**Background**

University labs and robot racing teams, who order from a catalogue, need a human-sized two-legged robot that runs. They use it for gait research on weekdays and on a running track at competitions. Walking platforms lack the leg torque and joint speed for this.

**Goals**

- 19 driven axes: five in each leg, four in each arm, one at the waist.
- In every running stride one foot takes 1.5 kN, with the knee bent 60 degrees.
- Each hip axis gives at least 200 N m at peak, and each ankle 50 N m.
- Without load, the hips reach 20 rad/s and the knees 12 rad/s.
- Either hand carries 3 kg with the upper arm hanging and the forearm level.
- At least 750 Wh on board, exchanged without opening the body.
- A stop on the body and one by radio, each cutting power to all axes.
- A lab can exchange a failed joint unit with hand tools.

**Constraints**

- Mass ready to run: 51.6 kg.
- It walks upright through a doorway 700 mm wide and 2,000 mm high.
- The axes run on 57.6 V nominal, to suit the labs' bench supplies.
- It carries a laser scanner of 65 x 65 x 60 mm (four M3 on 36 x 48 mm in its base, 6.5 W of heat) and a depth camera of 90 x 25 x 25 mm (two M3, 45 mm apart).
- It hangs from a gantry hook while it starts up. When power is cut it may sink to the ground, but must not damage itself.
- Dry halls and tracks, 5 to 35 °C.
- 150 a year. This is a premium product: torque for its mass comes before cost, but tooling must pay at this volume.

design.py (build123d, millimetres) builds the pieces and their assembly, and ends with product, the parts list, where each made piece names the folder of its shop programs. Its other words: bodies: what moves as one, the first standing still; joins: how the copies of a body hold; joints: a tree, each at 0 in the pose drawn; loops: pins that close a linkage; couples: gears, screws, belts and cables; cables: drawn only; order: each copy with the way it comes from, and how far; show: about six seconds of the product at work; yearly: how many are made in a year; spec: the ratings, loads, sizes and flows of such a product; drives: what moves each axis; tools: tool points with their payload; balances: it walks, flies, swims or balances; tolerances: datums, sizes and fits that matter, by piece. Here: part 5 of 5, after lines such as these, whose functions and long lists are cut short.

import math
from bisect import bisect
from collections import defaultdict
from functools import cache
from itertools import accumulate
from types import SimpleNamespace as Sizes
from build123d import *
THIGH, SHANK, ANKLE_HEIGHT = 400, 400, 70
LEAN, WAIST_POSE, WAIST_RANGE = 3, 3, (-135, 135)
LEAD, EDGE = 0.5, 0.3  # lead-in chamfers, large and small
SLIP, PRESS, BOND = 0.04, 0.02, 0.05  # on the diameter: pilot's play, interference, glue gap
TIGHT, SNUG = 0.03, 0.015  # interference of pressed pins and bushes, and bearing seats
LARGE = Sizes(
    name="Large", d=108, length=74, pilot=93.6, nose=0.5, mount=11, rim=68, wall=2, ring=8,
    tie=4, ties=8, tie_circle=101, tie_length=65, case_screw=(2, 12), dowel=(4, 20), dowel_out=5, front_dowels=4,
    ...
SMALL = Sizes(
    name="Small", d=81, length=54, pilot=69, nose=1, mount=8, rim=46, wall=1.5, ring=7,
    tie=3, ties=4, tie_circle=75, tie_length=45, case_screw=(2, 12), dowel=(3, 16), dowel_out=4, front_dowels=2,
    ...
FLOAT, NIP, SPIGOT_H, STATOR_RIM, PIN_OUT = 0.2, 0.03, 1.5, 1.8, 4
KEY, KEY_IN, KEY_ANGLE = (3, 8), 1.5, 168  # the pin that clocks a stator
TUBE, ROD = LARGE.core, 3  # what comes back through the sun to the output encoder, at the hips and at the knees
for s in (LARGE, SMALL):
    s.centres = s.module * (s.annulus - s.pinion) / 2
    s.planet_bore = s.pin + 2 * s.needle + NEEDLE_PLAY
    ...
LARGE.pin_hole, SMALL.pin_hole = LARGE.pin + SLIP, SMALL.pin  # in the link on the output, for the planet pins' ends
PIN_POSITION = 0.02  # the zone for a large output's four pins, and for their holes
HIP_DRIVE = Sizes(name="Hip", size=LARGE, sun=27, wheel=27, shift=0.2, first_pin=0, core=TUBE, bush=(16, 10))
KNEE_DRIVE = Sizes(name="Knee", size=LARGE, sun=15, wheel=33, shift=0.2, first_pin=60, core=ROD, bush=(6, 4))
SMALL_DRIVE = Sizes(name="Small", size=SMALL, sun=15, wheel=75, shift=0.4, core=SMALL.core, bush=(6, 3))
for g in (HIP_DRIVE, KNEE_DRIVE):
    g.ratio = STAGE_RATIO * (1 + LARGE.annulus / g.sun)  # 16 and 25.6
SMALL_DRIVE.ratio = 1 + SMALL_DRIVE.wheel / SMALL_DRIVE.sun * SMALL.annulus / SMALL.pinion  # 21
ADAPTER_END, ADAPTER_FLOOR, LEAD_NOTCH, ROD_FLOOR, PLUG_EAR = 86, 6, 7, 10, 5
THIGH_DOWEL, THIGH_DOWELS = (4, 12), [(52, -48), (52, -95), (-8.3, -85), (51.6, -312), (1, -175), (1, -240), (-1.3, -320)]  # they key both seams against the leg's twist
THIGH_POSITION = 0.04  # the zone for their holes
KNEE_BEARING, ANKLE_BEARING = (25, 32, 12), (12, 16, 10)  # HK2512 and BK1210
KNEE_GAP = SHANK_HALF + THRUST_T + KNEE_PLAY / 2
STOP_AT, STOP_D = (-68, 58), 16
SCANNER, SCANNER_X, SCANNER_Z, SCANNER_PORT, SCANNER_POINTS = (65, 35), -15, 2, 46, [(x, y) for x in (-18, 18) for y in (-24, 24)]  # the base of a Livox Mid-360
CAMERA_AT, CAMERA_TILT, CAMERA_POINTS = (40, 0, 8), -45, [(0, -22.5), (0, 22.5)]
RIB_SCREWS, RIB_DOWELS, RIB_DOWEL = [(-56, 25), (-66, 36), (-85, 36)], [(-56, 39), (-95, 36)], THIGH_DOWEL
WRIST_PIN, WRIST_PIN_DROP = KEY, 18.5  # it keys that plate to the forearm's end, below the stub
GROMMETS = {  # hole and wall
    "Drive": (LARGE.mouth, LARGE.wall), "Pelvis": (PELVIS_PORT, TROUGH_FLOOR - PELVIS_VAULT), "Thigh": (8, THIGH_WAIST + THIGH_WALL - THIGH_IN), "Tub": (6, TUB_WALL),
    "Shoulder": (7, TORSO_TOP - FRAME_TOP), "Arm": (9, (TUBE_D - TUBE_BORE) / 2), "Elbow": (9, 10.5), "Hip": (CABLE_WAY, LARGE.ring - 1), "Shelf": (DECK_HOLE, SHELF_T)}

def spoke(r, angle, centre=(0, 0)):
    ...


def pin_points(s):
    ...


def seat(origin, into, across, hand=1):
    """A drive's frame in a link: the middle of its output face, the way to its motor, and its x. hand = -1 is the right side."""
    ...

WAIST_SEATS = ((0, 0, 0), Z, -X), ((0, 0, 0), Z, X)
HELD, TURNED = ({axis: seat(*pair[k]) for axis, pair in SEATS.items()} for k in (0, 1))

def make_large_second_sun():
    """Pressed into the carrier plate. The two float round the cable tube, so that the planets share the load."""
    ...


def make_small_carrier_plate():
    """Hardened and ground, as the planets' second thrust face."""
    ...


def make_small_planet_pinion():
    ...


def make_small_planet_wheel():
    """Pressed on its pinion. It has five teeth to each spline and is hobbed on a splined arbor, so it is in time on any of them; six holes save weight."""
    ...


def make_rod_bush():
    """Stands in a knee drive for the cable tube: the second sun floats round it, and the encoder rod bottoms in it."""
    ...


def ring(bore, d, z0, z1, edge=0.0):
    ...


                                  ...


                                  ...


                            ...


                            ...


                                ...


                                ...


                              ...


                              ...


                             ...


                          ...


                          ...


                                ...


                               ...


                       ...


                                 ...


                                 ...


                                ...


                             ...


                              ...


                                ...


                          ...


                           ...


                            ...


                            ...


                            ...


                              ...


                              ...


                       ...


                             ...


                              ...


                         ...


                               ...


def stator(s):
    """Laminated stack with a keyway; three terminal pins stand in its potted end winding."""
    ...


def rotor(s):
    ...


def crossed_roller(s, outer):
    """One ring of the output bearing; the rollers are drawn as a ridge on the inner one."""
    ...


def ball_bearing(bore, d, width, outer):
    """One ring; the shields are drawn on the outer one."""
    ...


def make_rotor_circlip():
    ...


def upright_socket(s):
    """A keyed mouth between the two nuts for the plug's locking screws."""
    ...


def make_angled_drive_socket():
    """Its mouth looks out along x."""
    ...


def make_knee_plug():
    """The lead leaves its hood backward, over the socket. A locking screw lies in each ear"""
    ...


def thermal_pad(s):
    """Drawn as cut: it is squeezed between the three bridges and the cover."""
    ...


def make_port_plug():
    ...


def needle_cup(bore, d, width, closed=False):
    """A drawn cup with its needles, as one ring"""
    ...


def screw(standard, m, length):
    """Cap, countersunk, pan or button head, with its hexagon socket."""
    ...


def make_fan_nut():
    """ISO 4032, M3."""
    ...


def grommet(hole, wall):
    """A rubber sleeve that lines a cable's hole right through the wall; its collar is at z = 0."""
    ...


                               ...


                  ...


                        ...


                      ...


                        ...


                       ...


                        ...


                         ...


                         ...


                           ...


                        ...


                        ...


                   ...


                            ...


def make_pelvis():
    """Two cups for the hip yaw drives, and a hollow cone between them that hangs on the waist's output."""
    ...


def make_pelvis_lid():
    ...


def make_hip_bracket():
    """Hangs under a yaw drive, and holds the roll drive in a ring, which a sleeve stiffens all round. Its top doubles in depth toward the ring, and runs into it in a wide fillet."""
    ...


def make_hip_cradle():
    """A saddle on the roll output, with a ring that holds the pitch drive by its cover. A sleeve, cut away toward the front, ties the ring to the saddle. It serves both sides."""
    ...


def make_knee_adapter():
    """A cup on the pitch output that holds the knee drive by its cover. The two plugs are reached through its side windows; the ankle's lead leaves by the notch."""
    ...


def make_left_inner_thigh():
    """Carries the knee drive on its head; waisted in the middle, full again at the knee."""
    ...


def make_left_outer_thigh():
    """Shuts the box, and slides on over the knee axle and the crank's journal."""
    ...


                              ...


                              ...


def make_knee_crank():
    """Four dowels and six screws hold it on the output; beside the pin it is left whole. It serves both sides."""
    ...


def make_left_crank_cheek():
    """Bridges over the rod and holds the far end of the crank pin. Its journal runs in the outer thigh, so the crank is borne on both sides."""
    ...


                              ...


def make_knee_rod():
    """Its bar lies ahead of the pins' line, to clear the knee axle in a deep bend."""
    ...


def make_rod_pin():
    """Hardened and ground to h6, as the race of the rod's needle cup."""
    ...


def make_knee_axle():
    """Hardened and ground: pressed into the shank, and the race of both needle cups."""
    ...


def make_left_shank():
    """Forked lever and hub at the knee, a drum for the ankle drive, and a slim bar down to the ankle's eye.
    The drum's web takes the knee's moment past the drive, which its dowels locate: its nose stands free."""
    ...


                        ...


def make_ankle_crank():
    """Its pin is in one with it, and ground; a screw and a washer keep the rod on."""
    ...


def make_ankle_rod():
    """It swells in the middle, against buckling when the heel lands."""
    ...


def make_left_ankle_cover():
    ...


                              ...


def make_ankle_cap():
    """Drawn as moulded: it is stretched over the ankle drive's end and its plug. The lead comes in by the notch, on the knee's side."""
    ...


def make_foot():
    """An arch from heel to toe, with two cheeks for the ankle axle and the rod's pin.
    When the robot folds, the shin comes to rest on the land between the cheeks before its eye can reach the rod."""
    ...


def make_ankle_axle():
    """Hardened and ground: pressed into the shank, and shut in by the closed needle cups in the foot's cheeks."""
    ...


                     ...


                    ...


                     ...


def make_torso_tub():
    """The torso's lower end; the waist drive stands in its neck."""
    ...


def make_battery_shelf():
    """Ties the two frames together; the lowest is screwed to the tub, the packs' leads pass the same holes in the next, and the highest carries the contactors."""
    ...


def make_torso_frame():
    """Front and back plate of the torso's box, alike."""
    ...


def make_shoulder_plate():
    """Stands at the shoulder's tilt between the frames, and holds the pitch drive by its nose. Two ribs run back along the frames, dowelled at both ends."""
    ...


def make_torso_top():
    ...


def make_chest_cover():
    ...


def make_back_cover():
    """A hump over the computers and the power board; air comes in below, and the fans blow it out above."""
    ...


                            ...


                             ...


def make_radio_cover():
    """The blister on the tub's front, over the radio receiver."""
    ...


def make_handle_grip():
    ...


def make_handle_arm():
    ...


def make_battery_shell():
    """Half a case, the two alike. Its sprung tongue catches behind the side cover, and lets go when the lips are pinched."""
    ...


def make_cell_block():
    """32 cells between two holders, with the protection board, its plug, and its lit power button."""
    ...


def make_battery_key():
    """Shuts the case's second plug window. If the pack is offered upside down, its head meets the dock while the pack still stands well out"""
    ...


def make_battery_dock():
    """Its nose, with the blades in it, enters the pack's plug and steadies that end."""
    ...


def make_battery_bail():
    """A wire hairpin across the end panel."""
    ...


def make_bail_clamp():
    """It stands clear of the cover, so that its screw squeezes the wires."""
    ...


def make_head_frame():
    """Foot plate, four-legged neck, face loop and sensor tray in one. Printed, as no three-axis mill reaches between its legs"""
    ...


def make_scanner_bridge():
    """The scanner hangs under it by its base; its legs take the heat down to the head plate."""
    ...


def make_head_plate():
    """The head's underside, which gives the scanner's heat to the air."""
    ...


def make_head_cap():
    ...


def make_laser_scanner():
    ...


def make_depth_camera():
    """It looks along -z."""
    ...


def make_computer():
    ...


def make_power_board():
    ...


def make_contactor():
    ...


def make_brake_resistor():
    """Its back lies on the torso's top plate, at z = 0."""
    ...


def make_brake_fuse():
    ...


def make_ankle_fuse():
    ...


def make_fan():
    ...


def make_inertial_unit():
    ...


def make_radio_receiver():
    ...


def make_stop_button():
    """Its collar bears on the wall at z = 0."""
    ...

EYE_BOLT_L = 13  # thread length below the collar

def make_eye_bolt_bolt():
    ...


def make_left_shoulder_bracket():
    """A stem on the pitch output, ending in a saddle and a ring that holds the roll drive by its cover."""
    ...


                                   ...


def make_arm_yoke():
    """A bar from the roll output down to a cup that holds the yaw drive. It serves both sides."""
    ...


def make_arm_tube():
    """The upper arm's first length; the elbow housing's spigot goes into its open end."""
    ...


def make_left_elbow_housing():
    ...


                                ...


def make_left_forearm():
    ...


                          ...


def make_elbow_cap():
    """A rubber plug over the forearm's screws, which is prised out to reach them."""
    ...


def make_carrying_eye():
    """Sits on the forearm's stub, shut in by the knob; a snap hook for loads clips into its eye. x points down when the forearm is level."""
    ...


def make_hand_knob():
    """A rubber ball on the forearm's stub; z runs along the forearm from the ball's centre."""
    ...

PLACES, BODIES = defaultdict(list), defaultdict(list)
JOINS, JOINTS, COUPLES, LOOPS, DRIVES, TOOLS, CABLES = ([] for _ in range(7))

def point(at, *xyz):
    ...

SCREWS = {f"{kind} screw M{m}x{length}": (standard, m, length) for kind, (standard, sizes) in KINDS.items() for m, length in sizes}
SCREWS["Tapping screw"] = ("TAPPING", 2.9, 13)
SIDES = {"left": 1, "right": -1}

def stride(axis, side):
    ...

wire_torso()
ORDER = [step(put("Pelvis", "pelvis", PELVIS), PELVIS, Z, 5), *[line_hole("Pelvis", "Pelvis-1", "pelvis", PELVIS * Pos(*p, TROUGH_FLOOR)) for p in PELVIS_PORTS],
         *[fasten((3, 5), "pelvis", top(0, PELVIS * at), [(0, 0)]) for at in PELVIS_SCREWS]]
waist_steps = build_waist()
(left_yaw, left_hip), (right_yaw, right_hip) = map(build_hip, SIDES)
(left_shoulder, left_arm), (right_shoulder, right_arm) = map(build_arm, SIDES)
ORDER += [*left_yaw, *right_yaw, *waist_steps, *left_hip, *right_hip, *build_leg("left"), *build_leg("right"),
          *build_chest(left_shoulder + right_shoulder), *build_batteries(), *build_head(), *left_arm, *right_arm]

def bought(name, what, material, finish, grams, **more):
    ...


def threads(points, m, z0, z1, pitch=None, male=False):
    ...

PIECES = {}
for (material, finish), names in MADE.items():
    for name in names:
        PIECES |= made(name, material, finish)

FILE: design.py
for s, motor, grams in ((LARGE, "58 V, 4 N m rated, 16 N m peak at 90 A rms, 3800 rpm", (570, 163, 88, 92, 11, 7, 17, 2)), (SMALL, "58 V, 1 N m rated, 4 N m peak at 28 A rms, 4700 rpm", (180, 45, 39, 41, 1, 0.6, 3.2, 0.9))):
    motor = f"frameless torque motor {s.stator} x {s.stack}, bore {s.magnets}, {motor}"
    rollers = "crossed roller bearing {} x {} x {}".format(*s.bearing) + ", SX011814, static 21 kN radial and 53 kN axial" * (s is LARGE)
    balls = "ball bearing {} x {} x {}".format(*s.rotor_bearing)
    for (name, what, material, finish), weight in zip((
            ("stator", motor, "laminated silicon steel, potted copper", "copper"), ("rotor", motor, "steel ring with neodymium magnets", "nickel"),
            ("output bearing outer ring", rollers, "bearing steel", "ground steel"), ("output bearing inner ring", rollers, "bearing steel", "ground steel"),
            ("rotor bearing outer ring", balls, "bearing steel", "ground steel"), ("rotor bearing inner ring", balls, "bearing steel", "ground steel"),
            ("planet pin", f"hardened dowel pin {s.pin} m6 x {s.pin_length}, steel, ISO 8734", "hardened steel", "ground steel"),
            ("case dowel", "hardened dowel pin {} m6 x {}, steel, ISO 8734".format(*s.dowel), "hardened steel", "ground steel")), grams):
        PIECES |= bought(f"{s.name} {name}", what, material, finish, weight)
for name, (standard, m, length) in SCREWS.items():
    PIECES[name] = {"bought": f"{standard} {'M' * standard.startswith('ISO')}{m}x{length}", "finish": "blackened steel"}
for name, (hole, wall) in GROMMETS.items():
    PIECES |= bought(f"{name} grommet", f"sleeved cable grommet for a hole of {hole}, cut to a wall of {wall:g}", "rubber EPDM", "black rubber", 0.2)
for entry in (
        bought("Large needle bearing", "needle cage bearing K10x13x10", "bearing steel", "bright steel", 2),
        bought("Wheel needle bearing", "full complement needle bearing 10 x 13: 24 loose rollers 1.5 x 5.8, set in grease", "bearing steel", "bright steel", 2),
        bought("Small needle bearing", "full complement needle bearing 4 x 6: 15 loose rollers 1 x 13.8, set in grease", "bearing steel", "bright steel", 1.3),
        bought("Short pin", "hardened bearing roller 10 x 10, DIN 5402, as a pin", "hardened steel", "ground steel", 6),
        {"Stator pin": {"bought": "ISO2338 3x8"}, "Wrist pin": {"bought": "ISO2338 3x8"}},
        bought("Tube steady bush", "wrapped composite bush 14 x 16 x 10", "steel, bronze and PTFE", "bronze", 3.4),
        bought("Knee steady bush", "oil-soaked plain bearing bush ISO 2795, 3 x 6 x 4, with its running play and press fit", "sintered bronze", "bronze", 0.6),
        bought("Rod steady bush", "oil-soaked plain bearing bush ISO 2795, 2.5 x 6 x 3, with its running play and press fit", "sintered bronze", "bronze", 0.5),
        bought("Rotor circlip", "bore circlip DIN 472 32 x 1.2, groove 33.7 x 1.3", "spring steel", "blackened steel", 2.3, flexible=True),
        bought("Port plug", "rubber blanking plug for a hole of 8", "rubber EPDM", "black rubber", 0.2),
        *[bought(name, f"axial two-track nonius encoder magnet disc {size} x 2, {poles} pole pairs, for {chip}", "rubber-bonded ferrite on steel", "black rubber", grams)
          for name, size, poles, chip, grams in (
              ("Large rotor encoder magnet", "56 x 41", "64/63", "iC-MU", 12), ("Rotor encoder magnet", "34.5 x 19.5", "32/31", "iC-MU150", 7),
              ("Tube magnet", "30 x 14", "32/31", "iC-MU", 6), ("Knee rod magnet", "30 x 3", "32/31", "iC-MU", 7), ("Rod magnet", "15.5 x 2.5", "16/15", "iC-MU", 2))],
        bought("Drive socket", "Datamate Mix-Tek board socket, upright, screw-locked, 2 x 40 A + 2 data", "PPS-GF40", "black plastic", 3),
        bought("Large drive socket", "Datamate Mix-Tek board socket, upright, screw-locked, 4 x 40 A + 2 data", "PPS-GF40", "black plastic", 5),
        bought("Angled drive socket", "Datamate Mix-Tek board socket, side entry, screw-locked, 4 x 40 A + 2 data", "PPS-GF40", "black plastic", 6),
        bought("Knee plug", "Datamate Mix-Tek cable plug with potted hood, screw-locked, 4 x 40 A + 2 data", "PPS-GF40", "black plastic", 8),
        bought("Thermal pad", "soft self-adhesive thermal pad, 2 thick, 6 W/m K, cut to shape", "silicone", "grey rubber", 3),
        bought("Large thermal pad", "soft self-adhesive thermal pad, 0.5 thick, 6 W/m K, cut to shape", "silicone", "grey rubber", 2),
        bought("Rod bearing", "drawn cup needle bearing HN2020, full complement, 20 x 26 x 20, static 44 kN", "bearing steel", "bright steel", 30),
        bought("Knee needle cup", "drawn cup needle bearing HK2512, 25 x 32 x 12", "bearing steel", "bright steel", 20),
        bought("Ankle needle cup", "drawn cup needle bearing BK1210, closed end, 12 x 16 x 10", "bearing steel", "bright steel", 5),
        bought("Crank race", "needle bearing inner ring LR 20 x 25 x 12.5", "bearing steel", "ground steel", 16),
        bought("Knee washer", "polymer thrust washer 25 x 38 x 0.5", "acetal (POM)", "black plastic", 0.5),
        bought("Ankle washer", "polymer thrust washer 12 x 24 x 0.5", "acetal (POM)", "black plastic", 0.2),
        bought("Crank washer", "large washer ISO 7093 M5, 5.3 x 15 x 1.2", "steel", "blackened steel", 1.4),
        bought("Ankle rod bush", "wrapped composite bush 10 x 12 x 8", "steel, bronze and PTFE", "bronze", 2),
        {"Thigh dowel": {"bought": "ISO2338 4x12"}, "Rib dowel": {"bought": "ISO2338 4x12"}},
        bought("Contactor", "sealed DC contactor 100 A, breaks 500 A at 100 V, coil 12 V 3 W, with auxiliary contact", "PA6-GF30", "black plastic", 150),
        bought("Brake resistor", "flat brake resistor 120 x 40 x 8, 1 ohm, 100 W on a plate, 5 kW for 0.1 s, with a thermal cut-out that opens at 130 C", "aluminium", "aluminium", 92),
        bought("Brake fuse", "blade fuse 30 A, 80 V DC, in a screw-down holder", "PA6-GF30", "black plastic", 10),
        bought("Ankle fuse", "in-line fuse 5 x 20 with leads, 20 A, 125 V DC, in a moulded sleeve", "PA6", "black plastic", 3),
        bought("Spacer", "nylon spacer sleeve 6 x 3.2 x 3", "PA6", "white plastic", 0.1),
        bought("Computer", "single-board computer 146 x 102 with heat sink, 12 V 28 W", "aluminium", "aluminium", 420),
        bought("Fan", "axial fan 30 x 30 x 10, 12 V 1 W, 9 m3/h", "PBT-GF30", "black plastic", 9),
        {"Fan nut": {"bought": "ISO4032 M3"}, "Knob washer": {"bought": "ISO7089 M6", "finish": "blackened steel"}},
        bought("Knob sleeve", "steel spacer sleeve 8 x 6.2 x 6", "steel", "zinc steel", 1),
        bought("Inertial unit", "inertial measurement sensor module, 5 V", "aluminium", "aluminium", 20),
        bought("Radio receiver", "2.4 GHz radio receiver module with stop and start contacts, 5 V", "ABS", "black plastic", 10),
        bought("Stop button", "emergency stop button 16 mm, 2 NC", "PA6-GF30", "#c0281e plastic", 22, threads=threads([(0, 0)], STOP_D, 0, -12, 1, True)),
        bought("Stop button nut", "panel nut M16 x 1", "brass", "nickel", 4, threads=threads([(0, 0)], STOP_D, 0, 3, 1)),
        bought("Lifting eye", "eye bolt DIN580 M8, 140 kg, steel C15E, zinc-plated", "forged steel C15E", "zinc steel", 47, threads=threads([(0, 0)], 8, -EYE_BOLT_L, 0, male=True)),
        bought("Cell block", "lithium-ion battery block 8S4P 21700, 28.8 V 15 Ah, with fuse, power switch, protection board and thermistor", "lithium-ion cells", "#2fc27a plastic", 2300),
        bought("Battery dock", "blade battery connector, 80 V 120 A", "PA6-GF30", "black plastic", 14),
        bought("Laser scanner", "360 degree lidar sensor 65 x 65 x 60, 12 V 6.5 W", "aluminium", "black plastic", 265, threads=threads(SCANNER_POINTS, 3, SCANNER[1], SCANNER[1] - 6)),
        bought("Depth camera", "depth camera 90 x 25 x 25, USB 5 V", "aluminium", "black plastic", 75, threads=threads(CAMERA_POINTS, 3, 12.5, 6))):
    PIECES |= entry


def pin_pattern(at, pilot, z):
    """Four holes of a large output, reamed in one set-up and placed from the seating face and the pilot; z lies within them."""
    return {"datums": [point(at, *spoke(LARGE.bearing[0] / 2 - 1, 45), 0), point(at, pilot / 2, 0, -LARGE.spigot_h / 2)],
            "features": [{"at": point(at, *p, z), "size": "H7", "position": PIN_POSITION} for p in pin_points(LARGE)]}


def thigh_pattern(way):
    """A thigh half's dowel holes, reamed in the set-up that cuts its joint face and its seat at the knee. The half lies that way along y."""
    return {"datums": [[THIGH_DOWELS[0][0], 0, THIGH_DOWELS[0][1] - THIGH_DOWEL[0]], [(KNEE_BEARING[1] - TIGHT) / 2, way * (KNEE_GAP + KNEE_BEARING[2] / 2), -THIGH]],
            "features": [{"at": [x, way * THIGH_DOWEL[1] / 4, z], "size": "H7", "position": THIGH_POSITION} for x, z in THIGH_DOWELS]}


OUTPUT_FACES = {"Pelvis": seat(*WAIST_SEATS[1]), "Hip bracket": TURNED["hip yaw"], "Hip cradle": TURNED["hip roll"], "Knee adapter": Pos(0, 0, ADAPTER_END), "Knee crank": TURNED["knee"]}
TOLERANCES = {"Large carrier": pin_pattern(Location(), LARGE.spigot - SLIP, PIN_OUT), **{name: pin_pattern(at, LARGE.spigot, -PIN_OUT / 2) for name, at in OUTPUT_FACES.items()},
              **{f"{side.title()} {half} thigh": thigh_pattern(hand * way) for side, hand in SIDES.items() for half, way in (("inner", -1), ("outer", 1))}}


def stride_to(waist, **angles):
    return {"waist": waist - WAIST_POSE, **{f"{side} {axis.replace('_', ' ')}": angle - stride(axis.replace("_", " "), side)
                                            for axis, pair in angles.items() for side, angle in zip(SIDES, pair)}}


def other_foot(waist, **angles):
    return stride_to(-waist, **{axis: [angle * (-1 if axis.endswith(("yaw", "roll")) else 1) for angle in pair[::-1]] for axis, pair in angles.items()})


GAIT = [
    dict(waist=0, hip_yaw=(0, 0), hip_roll=(-5, 3), hip_pitch=(-52, -25), knee=(100, 115), ankle=(-49, 15),
         shoulder_pitch=(10, 5), shoulder_roll=(25, -25), shoulder_yaw=(-20, 20), elbow=(-10, -10)),
    dict(waist=-12, hip_yaw=(4, 7), hip_roll=(-3, 0), hip_pitch=(-5, -80), knee=(80, 108), ankle=(-42, -10),
         shoulder_pitch=(-38, 50), shoulder_roll=(15, -35), shoulder_yaw=(-30, 15), elbow=(-25, 15)),
    dict(waist=-3, hip_yaw=(1, 5), hip_roll=(0, 0), hip_pitch=(30, -70), knee=(46, 82), ankle=(12, -15),
         shoulder_pitch=(-28, 44), shoulder_roll=(17, -37), shoulder_yaw=(-24, 27), elbow=(4, 5))]
CYCLE = [*[stride_to(**pose) for pose in GAIT], *[other_foot(**pose) for pose in GAIT[:2]], {d["joint"]: 0 for d in DRIVES}]


def copies(piece, shape):
    return [at * shape for at in PLACES[piece]]


if __name__ == "__main__":
    assembly = Compound(children=[
        *copies("Large bearing housing", make_large_bearing_housing()),  # Large bearing housing
        *copies("Large motor housing", make_large_motor_housing()),  # Large motor housing
        *copies("Large drive cover", make_large_drive_cover()),  # Large drive cover
        *copies("Knee drive cover", make_knee_drive_cover()),  # Knee drive cover
        *copies("Small bearing housing", make_small_bearing_housing()),  # Small bearing housing
        *copies("Small motor housing", make_small_motor_housing()),  # Small motor housing
        *copies("Small drive cover", make_small_drive_cover()),  # Small drive cover
        *copies("Left inner thigh", make_left_inner_thigh()),  # Left inner thigh
        *copies("Left outer thigh", make_left_outer_thigh()),  # Left outer thigh
        *copies("Left shank", make_left_shank()),  # Left shank
        *copies("Left shoulder bracket", make_left_shoulder_bracket()),  # Left shoulder bracket
        *copies("Right inner thigh", make_right_inner_thigh()),  # Right inner thigh
        *copies("Right outer thigh", make_right_outer_thigh()),  # Right outer thigh
        *copies("Right shank", make_right_shank()),  # Right shank
        *copies("Right shoulder bracket", make_right_shoulder_bracket()),  # Right shoulder bracket
        *copies("Pelvis", make_pelvis()),  # Pelvis
        *copies("Hip bracket", make_hip_bracket()),  # Hip bracket
        *copies("Hip cradle", make_hip_cradle()),  # Hip cradle
        *copies("Knee adapter", make_knee_adapter()),  # Knee adapter
        *copies("Knee rod", make_knee_rod()),  # Knee rod
        *copies("Ankle rod", make_ankle_rod()),  # Ankle rod
        *copies("Foot", make_foot()),  # Foot
        *copies("Shoulder plate", make_shoulder_plate()),  # Shoulder plate
        *copies("Arm yoke", make_arm_yoke()),  # Arm yoke
        *copies("Large carrier", make_large_carrier()),  # Large carrier
        *copies("Large carrier plate", make_large_carrier_plate()),  # Large carrier plate
        *copies("Knee carrier plate", make_knee_carrier_plate()),  # Knee carrier plate
        *copies("Wheel race", make_wheel_race()),  # Wheel race
        *copies("Large rotor hub", make_large_rotor_hub()),  # Large rotor hub
        *copies("Small carrier", make_small_carrier()),  # Small carrier
        *copies("Small carrier plate", make_small_carrier_plate()),  # Small carrier plate
        *copies("Small rotor hub", make_small_rotor_hub()),  # Small rotor hub
        *copies("Rod bush", make_rod_bush()),  # Rod bush
        *copies("Left crank cheek", make_left_crank_cheek()),  # Left crank cheek
        *copies("Right crank cheek", make_right_crank_cheek()),  # Right crank cheek
        *copies("Pelvis lid", make_pelvis_lid()),  # Pelvis lid
        *copies("Torso tub", make_torso_tub()),  # Torso tub
        *copies("Battery shelf", make_battery_shelf()),  # Battery shelf
        *copies("Torso frame", make_torso_frame()),  # Torso frame
        *copies("Torso top", make_torso_top()),  # Torso top
        *copies("Handle grip", make_handle_grip()),  # Handle grip
        *copies("Handle arm", make_handle_arm()),  # Handle arm
        *copies("Arm tube", make_arm_tube()),  # Arm tube
        *copies("Scanner bridge", make_scanner_bridge()),  # Scanner bridge
        *copies("Head plate", make_head_plate()),  # Head plate
        *copies("Left elbow housing", make_left_elbow_housing()),  # Left elbow housing
        *copies("Left forearm", make_left_forearm()),  # Left forearm
        *copies("Right elbow housing", make_right_elbow_housing()),  # Right elbow housing
        *copies("Right forearm", make_right_forearm()),  # Right forearm
        *copies("Knee crank", make_knee_crank()),  # Knee crank
        *copies("Ankle crank", make_ankle_crank()),  # Ankle crank
        *copies("Knee axle", make_knee_axle()),  # Knee axle
        *copies("Rod pin", make_rod_pin()),  # Rod pin
        *copies("Ankle axle", make_ankle_axle()),  # Ankle axle
        *copies("Heel pin", make_heel_pin()),  # Heel pin
        *copies("Large retaining ring", make_large_retaining_ring()),  # Large retaining ring
        *copies("Small retaining ring", make_small_retaining_ring()),  # Small retaining ring
        *copies("Large thrust washer", make_large_thrust_washer()),  # Large thrust washer
        *copies("Large ring gear", make_large_ring_gear()),  # Large ring gear
        *copies("Small ring gear", make_small_ring_gear()),  # Small ring gear
        *copies("Large planet pinion", make_large_planet_pinion()),  # Large planet pinion
        *copies("Small planet pinion", make_small_planet_pinion()),  # Small planet pinion
        *copies("Large second sun", make_large_second_sun()),  # Large second sun
        *copies("Hip planet wheel", make_hip_planet_wheel()),  # Hip planet wheel
        *copies("Hip sun shaft", make_hip_sun_shaft()),  # Hip sun shaft
        *copies("Knee planet wheel", make_knee_planet_wheel()),  # Knee planet wheel
        *copies("Knee sun shaft", make_knee_sun_shaft()),  # Knee sun shaft
        *copies("Small planet wheel", make_small_planet_wheel()),  # Small planet wheel
        *copies("Small sun shaft", make_small_sun_shaft()),  # Small sun shaft
        *copies("Cable tube", make_cable_tube()),  # Cable tube
        *copies("Knee encoder rod", make_knee_encoder_rod()),  # Knee encoder rod
        *copies("Small encoder rod", make_small_encoder_rod()),  # Small encoder rod
        *copies("Battery bail", make_battery_bail()),  # Battery bail
        *copies("Left ankle cover", make_left_ankle_cover()),  # Left ankle cover
        *copies("Right ankle cover", make_right_ankle_cover()),  # Right ankle cover
        *copies("Back cover", make_back_cover()),  # Back cover
        *copies("Left side cover", make_left_side_cover()),  # Left side cover
        *copies("Right side cover", make_right_side_cover()),  # Right side cover
        *copies("Radio cover", make_radio_cover()),  # Radio cover
        *copies("Bail clamp", make_bail_clamp()),  # Bail clamp
        *copies("Head frame", make_head_frame()),  # Head frame
        *copies("Head cap", make_head_cap()),  # Head cap
        *copies("Chest cover", make_chest_cover()),  # Chest cover
        *copies("Battery shell", make_battery_shell()),  # Battery shell
        *copies("Battery key", make_battery_key()),  # Battery key
        *copies("Toe pad", make_toe_pad()),  # Toe pad
        *copies("Heel pad", make_heel_pad()),  # Heel pad
        *copies("Hand knob", make_hand_knob()),  # Hand knob
        *copies("Carrying eye", make_carrying_eye()),  # Carrying eye
        *copies("Large output seal", make_large_output_seal()),  # Large output seal
        *copies("Small output seal", make_small_output_seal()),  # Small output seal
        *copies("Elbow cap", make_elbow_cap()),  # Elbow cap
        *copies("Ankle cap", make_ankle_cap()),  # Ankle cap
        *copies("Driver board", make_driver_board()),  # Driver board
        *copies("Large driver board", make_large_driver_board()),  # Large driver board
        *copies("Power board", make_power_board()),  # Power board
        *copies("Large stator", stator(LARGE)),  # Large stator
        *copies("Large rotor", rotor(LARGE)),  # Large rotor
        *copies("Large output bearing outer ring", crossed_roller(LARGE, outer=True)),  # Large output bearing outer ring
        *copies("Large output bearing inner ring", crossed_roller(LARGE, outer=False)),  # Large output bearing inner ring
        *copies("Large rotor bearing outer ring", ball_bearing(*LARGE.rotor_bearing, outer=True)),  # Large rotor bearing outer ring
        *copies("Large rotor bearing inner ring", ball_bearing(*LARGE.rotor_bearing, outer=False)),  # Large rotor bearing inner ring
        *copies("Rotor circlip", make_rotor_circlip()),  # Rotor circlip
        *copies("Large planet pin", ring(0, LARGE.pin, 0, LARGE.pin_length, LEAD)),  # Large planet pin
        *copies("Large needle bearing", needle_bearing(LARGE, LARGE.pinion_w)),  # Large needle bearing
        *copies("Wheel needle bearing", needle_bearing(LARGE, LARGE.wheel_w)),  # Wheel needle bearing
        *copies("Short pin", dowel(LARGE.pin, LARGE.pin)),  # Short pin
        *copies("Large case dowel", dowel(*LARGE.dowel)),  # Large case dowel
        *copies("Small stator", stator(SMALL)),  # Small stator
        *copies("Small rotor", rotor(SMALL)),  # Small rotor
        *copies("Small output bearing outer ring", crossed_roller(SMALL, outer=True)),  # Small output bearing outer ring
        *copies("Small output bearing inner ring", crossed_roller(SMALL, outer=False)),  # Small output bearing inner ring
        *copies("Small rotor bearing outer ring", ball_bearing(*SMALL.rotor_bearing, outer=True)),  # Small rotor bearing outer ring
        *copies("Small rotor bearing inner ring", ball_bearing(*SMALL.rotor_bearing, outer=False)),  # Small rotor bearing inner ring
        *copies("Small planet pin", ring(0, SMALL.pin, 0, SMALL.pin_length, LEAD)),  # Small planet pin
        *copies("Small needle bearing", needle_bearing(SMALL, SMALL.pinion_w + SMALL.wheel_w)),  # Small needle bearing
        *copies("Small case dowel", dowel(*SMALL.dowel)),  # Small case dowel
        *copies("Stator pin", dowel(*KEY)),  # Stator pin
        *copies("Tube steady bush", core_bush(HIP_DRIVE)),  # Tube steady bush
        *copies("Knee steady bush", core_bush(KNEE_DRIVE)),  # Knee steady bush
        *copies("Rod steady bush", core_bush(SMALL_DRIVE)),  # Rod steady bush
        *copies("Port plug", make_port_plug()),  # Port plug
        *copies("Knee needle cup", needle_cup(*KNEE_BEARING)),  # Knee needle cup
        *copies("Ankle needle cup", needle_cup(*ANKLE_BEARING, closed=True)),  # Ankle needle cup
        *copies("Crank race", make_crank_race()),  # Crank race
        *copies("Knee washer", make_knee_washer()),  # Knee washer
        *copies("Ankle washer", make_ankle_washer()),  # Ankle washer
        *copies("Crank washer", make_crank_washer()),  # Crank washer
        *copies("Cap screw M3x12", screw("ISO4762", 3, 12)),  # Cap screw M3x12
        *copies("Cap screw M3x16", screw("ISO4762", 3, 16)),  # Cap screw M3x16
        *copies("Cap screw M3x25", screw("ISO4762", 3, 25)),  # Cap screw M3x25

        *copies("Cap screw M3x45", screw("ISO4762", 3, 45)),  # Cap screw M3x45
        *copies("Cap screw M4x12", screw("ISO4762", 4, 12)),  # Cap screw M4x12
        *copies("Cap screw M4x16", screw("ISO4762", 4, 16)),  # Cap screw M4x16
        *copies("Cap screw M4x55", screw("ISO4762", 4, 55)),  # Cap screw M4x55
        *copies("Cap screw M4x65", screw("ISO4762", 4, 65)),  # Cap screw M4x65
        *copies("Cap screw M4x70", screw("ISO4762", 4, 70)),  # Cap screw M4x70
        *copies("Cap screw M5x12", screw("ISO4762", 5, 12)),  # Cap screw M5x12
        *copies("Cap screw M6x16", screw("ISO4762", 6, 16)),  # Cap screw M6x16
        *copies("Cap screw M6x20", screw("ISO4762", 6, 20)),  # Cap screw M6x20
        *copies("Cap screw M6x25", screw("ISO4762", 6, 25)),  # Cap screw M6x25
        *copies("Cap screw M6x30", screw("ISO4762", 6, 30)),  # Cap screw M6x30
        *copies("Countersunk screw M2x12", screw("ISO10642", 2, 12)),  # Countersunk screw M2x12
        *copies("Countersunk screw M2.5x8", screw("ISO10642", 2.5, 8)),  # Countersunk screw M2.5x8
        *copies("Countersunk screw M3x5", screw("ISO10642", 3, 5)),  # Countersunk screw M3x5
        *copies("Countersunk screw M3x8", screw("ISO10642", 3, 8)),  # Countersunk screw M3x8
        *copies("Countersunk screw M4x10", screw("ISO10642", 4, 10)),  # Countersunk screw M4x10
        *copies("Countersunk screw M4x16", screw("ISO10642", 4, 16)),  # Countersunk screw M4x16
        *copies("Countersunk screw M4x20", screw("ISO10642", 4, 20)),  # Countersunk screw M4x20
        *copies("Countersunk screw M5x20", screw("ISO10642", 5, 20)),  # Countersunk screw M5x20
        *copies("Countersunk screw M6x16", screw("ISO10642", 6, 16)),  # Countersunk screw M6x16
        *copies("Countersunk screw M6x18", screw("ISO10642", 6, 18)),  # Countersunk screw M6x18
        *copies("Button screw M2.5x5", screw("ISO7380", 2.5, 5)),  # Button screw M2.5x5
        *copies("Button screw M2.5x6", screw("ISO7380", 2.5, 6)),  # Button screw M2.5x6
        *copies("Button screw M3x8", screw("ISO7380", 3, 8)),  # Button screw M3x8
        *copies("Button screw M3x16", screw("ISO7380", 3, 16)),  # Button screw M3x16
        *copies("Button screw M4x8", screw("ISO7380", 4, 8)),  # Button screw M4x8
        *copies("Button screw M5x8", screw("ISO7380", 5, 8)),  # Button screw M5x8
        *copies("Button screw M6x16", screw("ISO7380", 6, 16)),  # Button screw M6x16
        *copies("Button screw M6x20", screw("ISO7380", 6, 20)),  # Button screw M6x20
        *copies("Tapping screw", screw("TAPPING", 2.9, 13)),  # Tapping screw
        *copies("Drive grommet", grommet(*GROMMETS["Drive"])),  # Drive grommet
        *copies("Pelvis grommet", grommet(*GROMMETS["Pelvis"])),  # Pelvis grommet
        *copies("Thigh grommet", grommet(*GROMMETS["Thigh"])),  # Thigh grommet
        *copies("Tub grommet", grommet(*GROMMETS["Tub"])),  # Tub grommet
        *copies("Shoulder grommet", grommet(*GROMMETS["Shoulder"])),  # Shoulder grommet
        *copies("Arm grommet", grommet(*GROMMETS["Arm"])),  # Arm grommet
        *copies("Elbow grommet", grommet(*GROMMETS["Elbow"])),  # Elbow grommet
        *copies("Hip grommet", grommet(*GROMMETS["Hip"])),  # Hip grommet
        *copies("Shelf grommet", grommet(*GROMMETS["Shelf"])),  # Shelf grommet
        *copies("Large rotor encoder magnet", code_disc(*LARGE.rotor_disc)),  # Large rotor encoder magnet
        *copies("Rotor encoder magnet", code_disc(*SMALL.rotor_disc)),  # Rotor encoder magnet
        *copies("Tube magnet", code_disc(TUBE + BOND, LARGE.output_disc)),  # Tube magnet
        *copies("Knee rod magnet", code_disc(ROD + BOND, LARGE.output_disc)),  # Knee rod magnet
        *copies("Rod magnet", code_disc(SMALL.core + BOND, SMALL.output_disc)),  # Rod magnet
        *copies("Drive socket", upright_socket(SMALL)),  # Drive socket
        *copies("Large drive socket", upright_socket(LARGE)),  # Large drive socket
        *copies("Angled drive socket", make_angled_drive_socket()),  # Angled drive socket
        *copies("Knee plug", make_knee_plug()),  # Knee plug
        *copies("Thermal pad", thermal_pad(SMALL)),  # Thermal pad
        *copies("Large thermal pad", thermal_pad(LARGE)),  # Large thermal pad
        *copies("Rod bearing", make_rod_bearing()),  # Rod bearing
        *copies("Ankle rod bush", make_ankle_rod_bush()),  # Ankle rod bush
        *copies("Thigh dowel", dowel(*THIGH_DOWEL)),  # Thigh dowel
        *copies("Rib dowel", dowel(*RIB_DOWEL)),  # Rib dowel
        *copies("Wrist pin", dowel(*WRIST_PIN)),  # Wrist pin
        *copies("Contactor", make_contactor()),  # Contactor
        *copies("Brake resistor", make_brake_resistor()),  # Brake resistor
        *copies("Brake fuse", make_brake_fuse()),  # Brake fuse
        *copies("Ankle fuse", make_ankle_fuse()),  # Ankle fuse
        *copies("Spacer", make_spacer()),  # Spacer
        *copies("Computer", make_computer()),  # Computer
        *copies("Fan", make_fan()),  # Fan
        *copies("Fan nut", make_fan_nut()),  # Fan nut
        *copies("Knob washer", make_knob_washer()),  # Knob washer
        *copies("Knob sleeve", make_knob_sleeve()),  # Knob sleeve
        *copies("Inertial unit", make_inertial_unit()),  # Inertial unit
        *copies("Radio receiver", make_radio_receiver()),  # Radio receiver
        *copies("Stop button", make_stop_button()),  # Stop button
        *copies("Stop button nut", make_stop_button_nut()),  # Stop button nut
        *copies("Lifting eye", make_eye_bolt_bolt()),  # Lifting eye
        *copies("Cell block", make_cell_block()),  # Cell block
        *copies("Battery dock", make_battery_dock()),  # Battery dock
        *copies("Laser scanner", make_laser_scanner()),  # Laser scanner
        *copies("Depth camera", make_depth_camera()),  # Depth camera
    ])

product = {
    "name": "Running humanoid robot",
    "yearly": 150,
    "pieces": PIECES,
    "bodies": BODIES,
    "joins": JOINS,
    "joints": JOINTS,
    "loops": LOOPS,
    "couples": COUPLES,
    "drives": DRIVES,
    "tools": TOOLS,
    "balances": True,
    "tolerances": TOLERANCES,
    # Supply rails:
    #   drives, 57.6 V (67.2 V full): the two packs in series, 40 A lasting and 120 A peak, through two contactors in series. Each contact of the stop button
    #     opens one coil; the radio's stop contact, the brake resistor's thermal cut-out and the upper computer each open both. They stay open until the radio's
    #     start contact closes, and the upper computer reads them back. The second closes once a resistor has charged the drives, behind a slow fuse of 2 A.
    #     Above 68.5 V a chopper puts the braking energy that the packs refuse into the brake resistor, behind a fuse of 30 A.
    #     Five fused chains of power and RS-485 leave the board, all of fine strands in PTFE:
    #       each leg (70 A) to hip yaw, roll, pitch and knee, on two contacts a pole: two loose torsion-rated cores of 6 mm2, with the data pair beside them.
    #         Nothing grips them in a cable tube, so the waist's twist spreads over 0.3 m down to the loop in the pelvis, and the hip pitch's over 0.3 m of service loop;
    #       each ankle, from its knee's second socket through an in-line fuse of 20 A: flat cable 5 x 2.5 (1.5 mm2);
    #       the waist (30 A): flat cable 6 x 3 (2.5 mm2); each arm (20 A) to shoulder pitch, and to roll, yaw and elbow: round cable of 5 (1.5 mm2).
    #     Each motor's three pins are soldered into the driver board behind it, which also carries both of its encoder chips. There are no brakes.
    #   12 V: four converters on the power board, ahead of the contactors: 2.5 A for each computer, 1 A for both fans and the head's scanner, 1 A for the coils and the chopper.
    #   5 V: the computers' ports, for the camera, the inertial unit and the radio receiver.
    # Ethernet joins the lower computer, which has the head's sensors, to the upper one, which runs the drives.
    # Each cable is threaded as its joint is built, and gets its plug housings afterwards; cable ties, the legs' data pairs, and plugs but the knee's, aren't drawn
    "cables": CABLES,
    "order": ORDER,
    "show": [{"move": move, "seconds": 0.5} for move in 2 * CYCLE],
    "spec": {"grams": 51600, "volts": 57.6}}
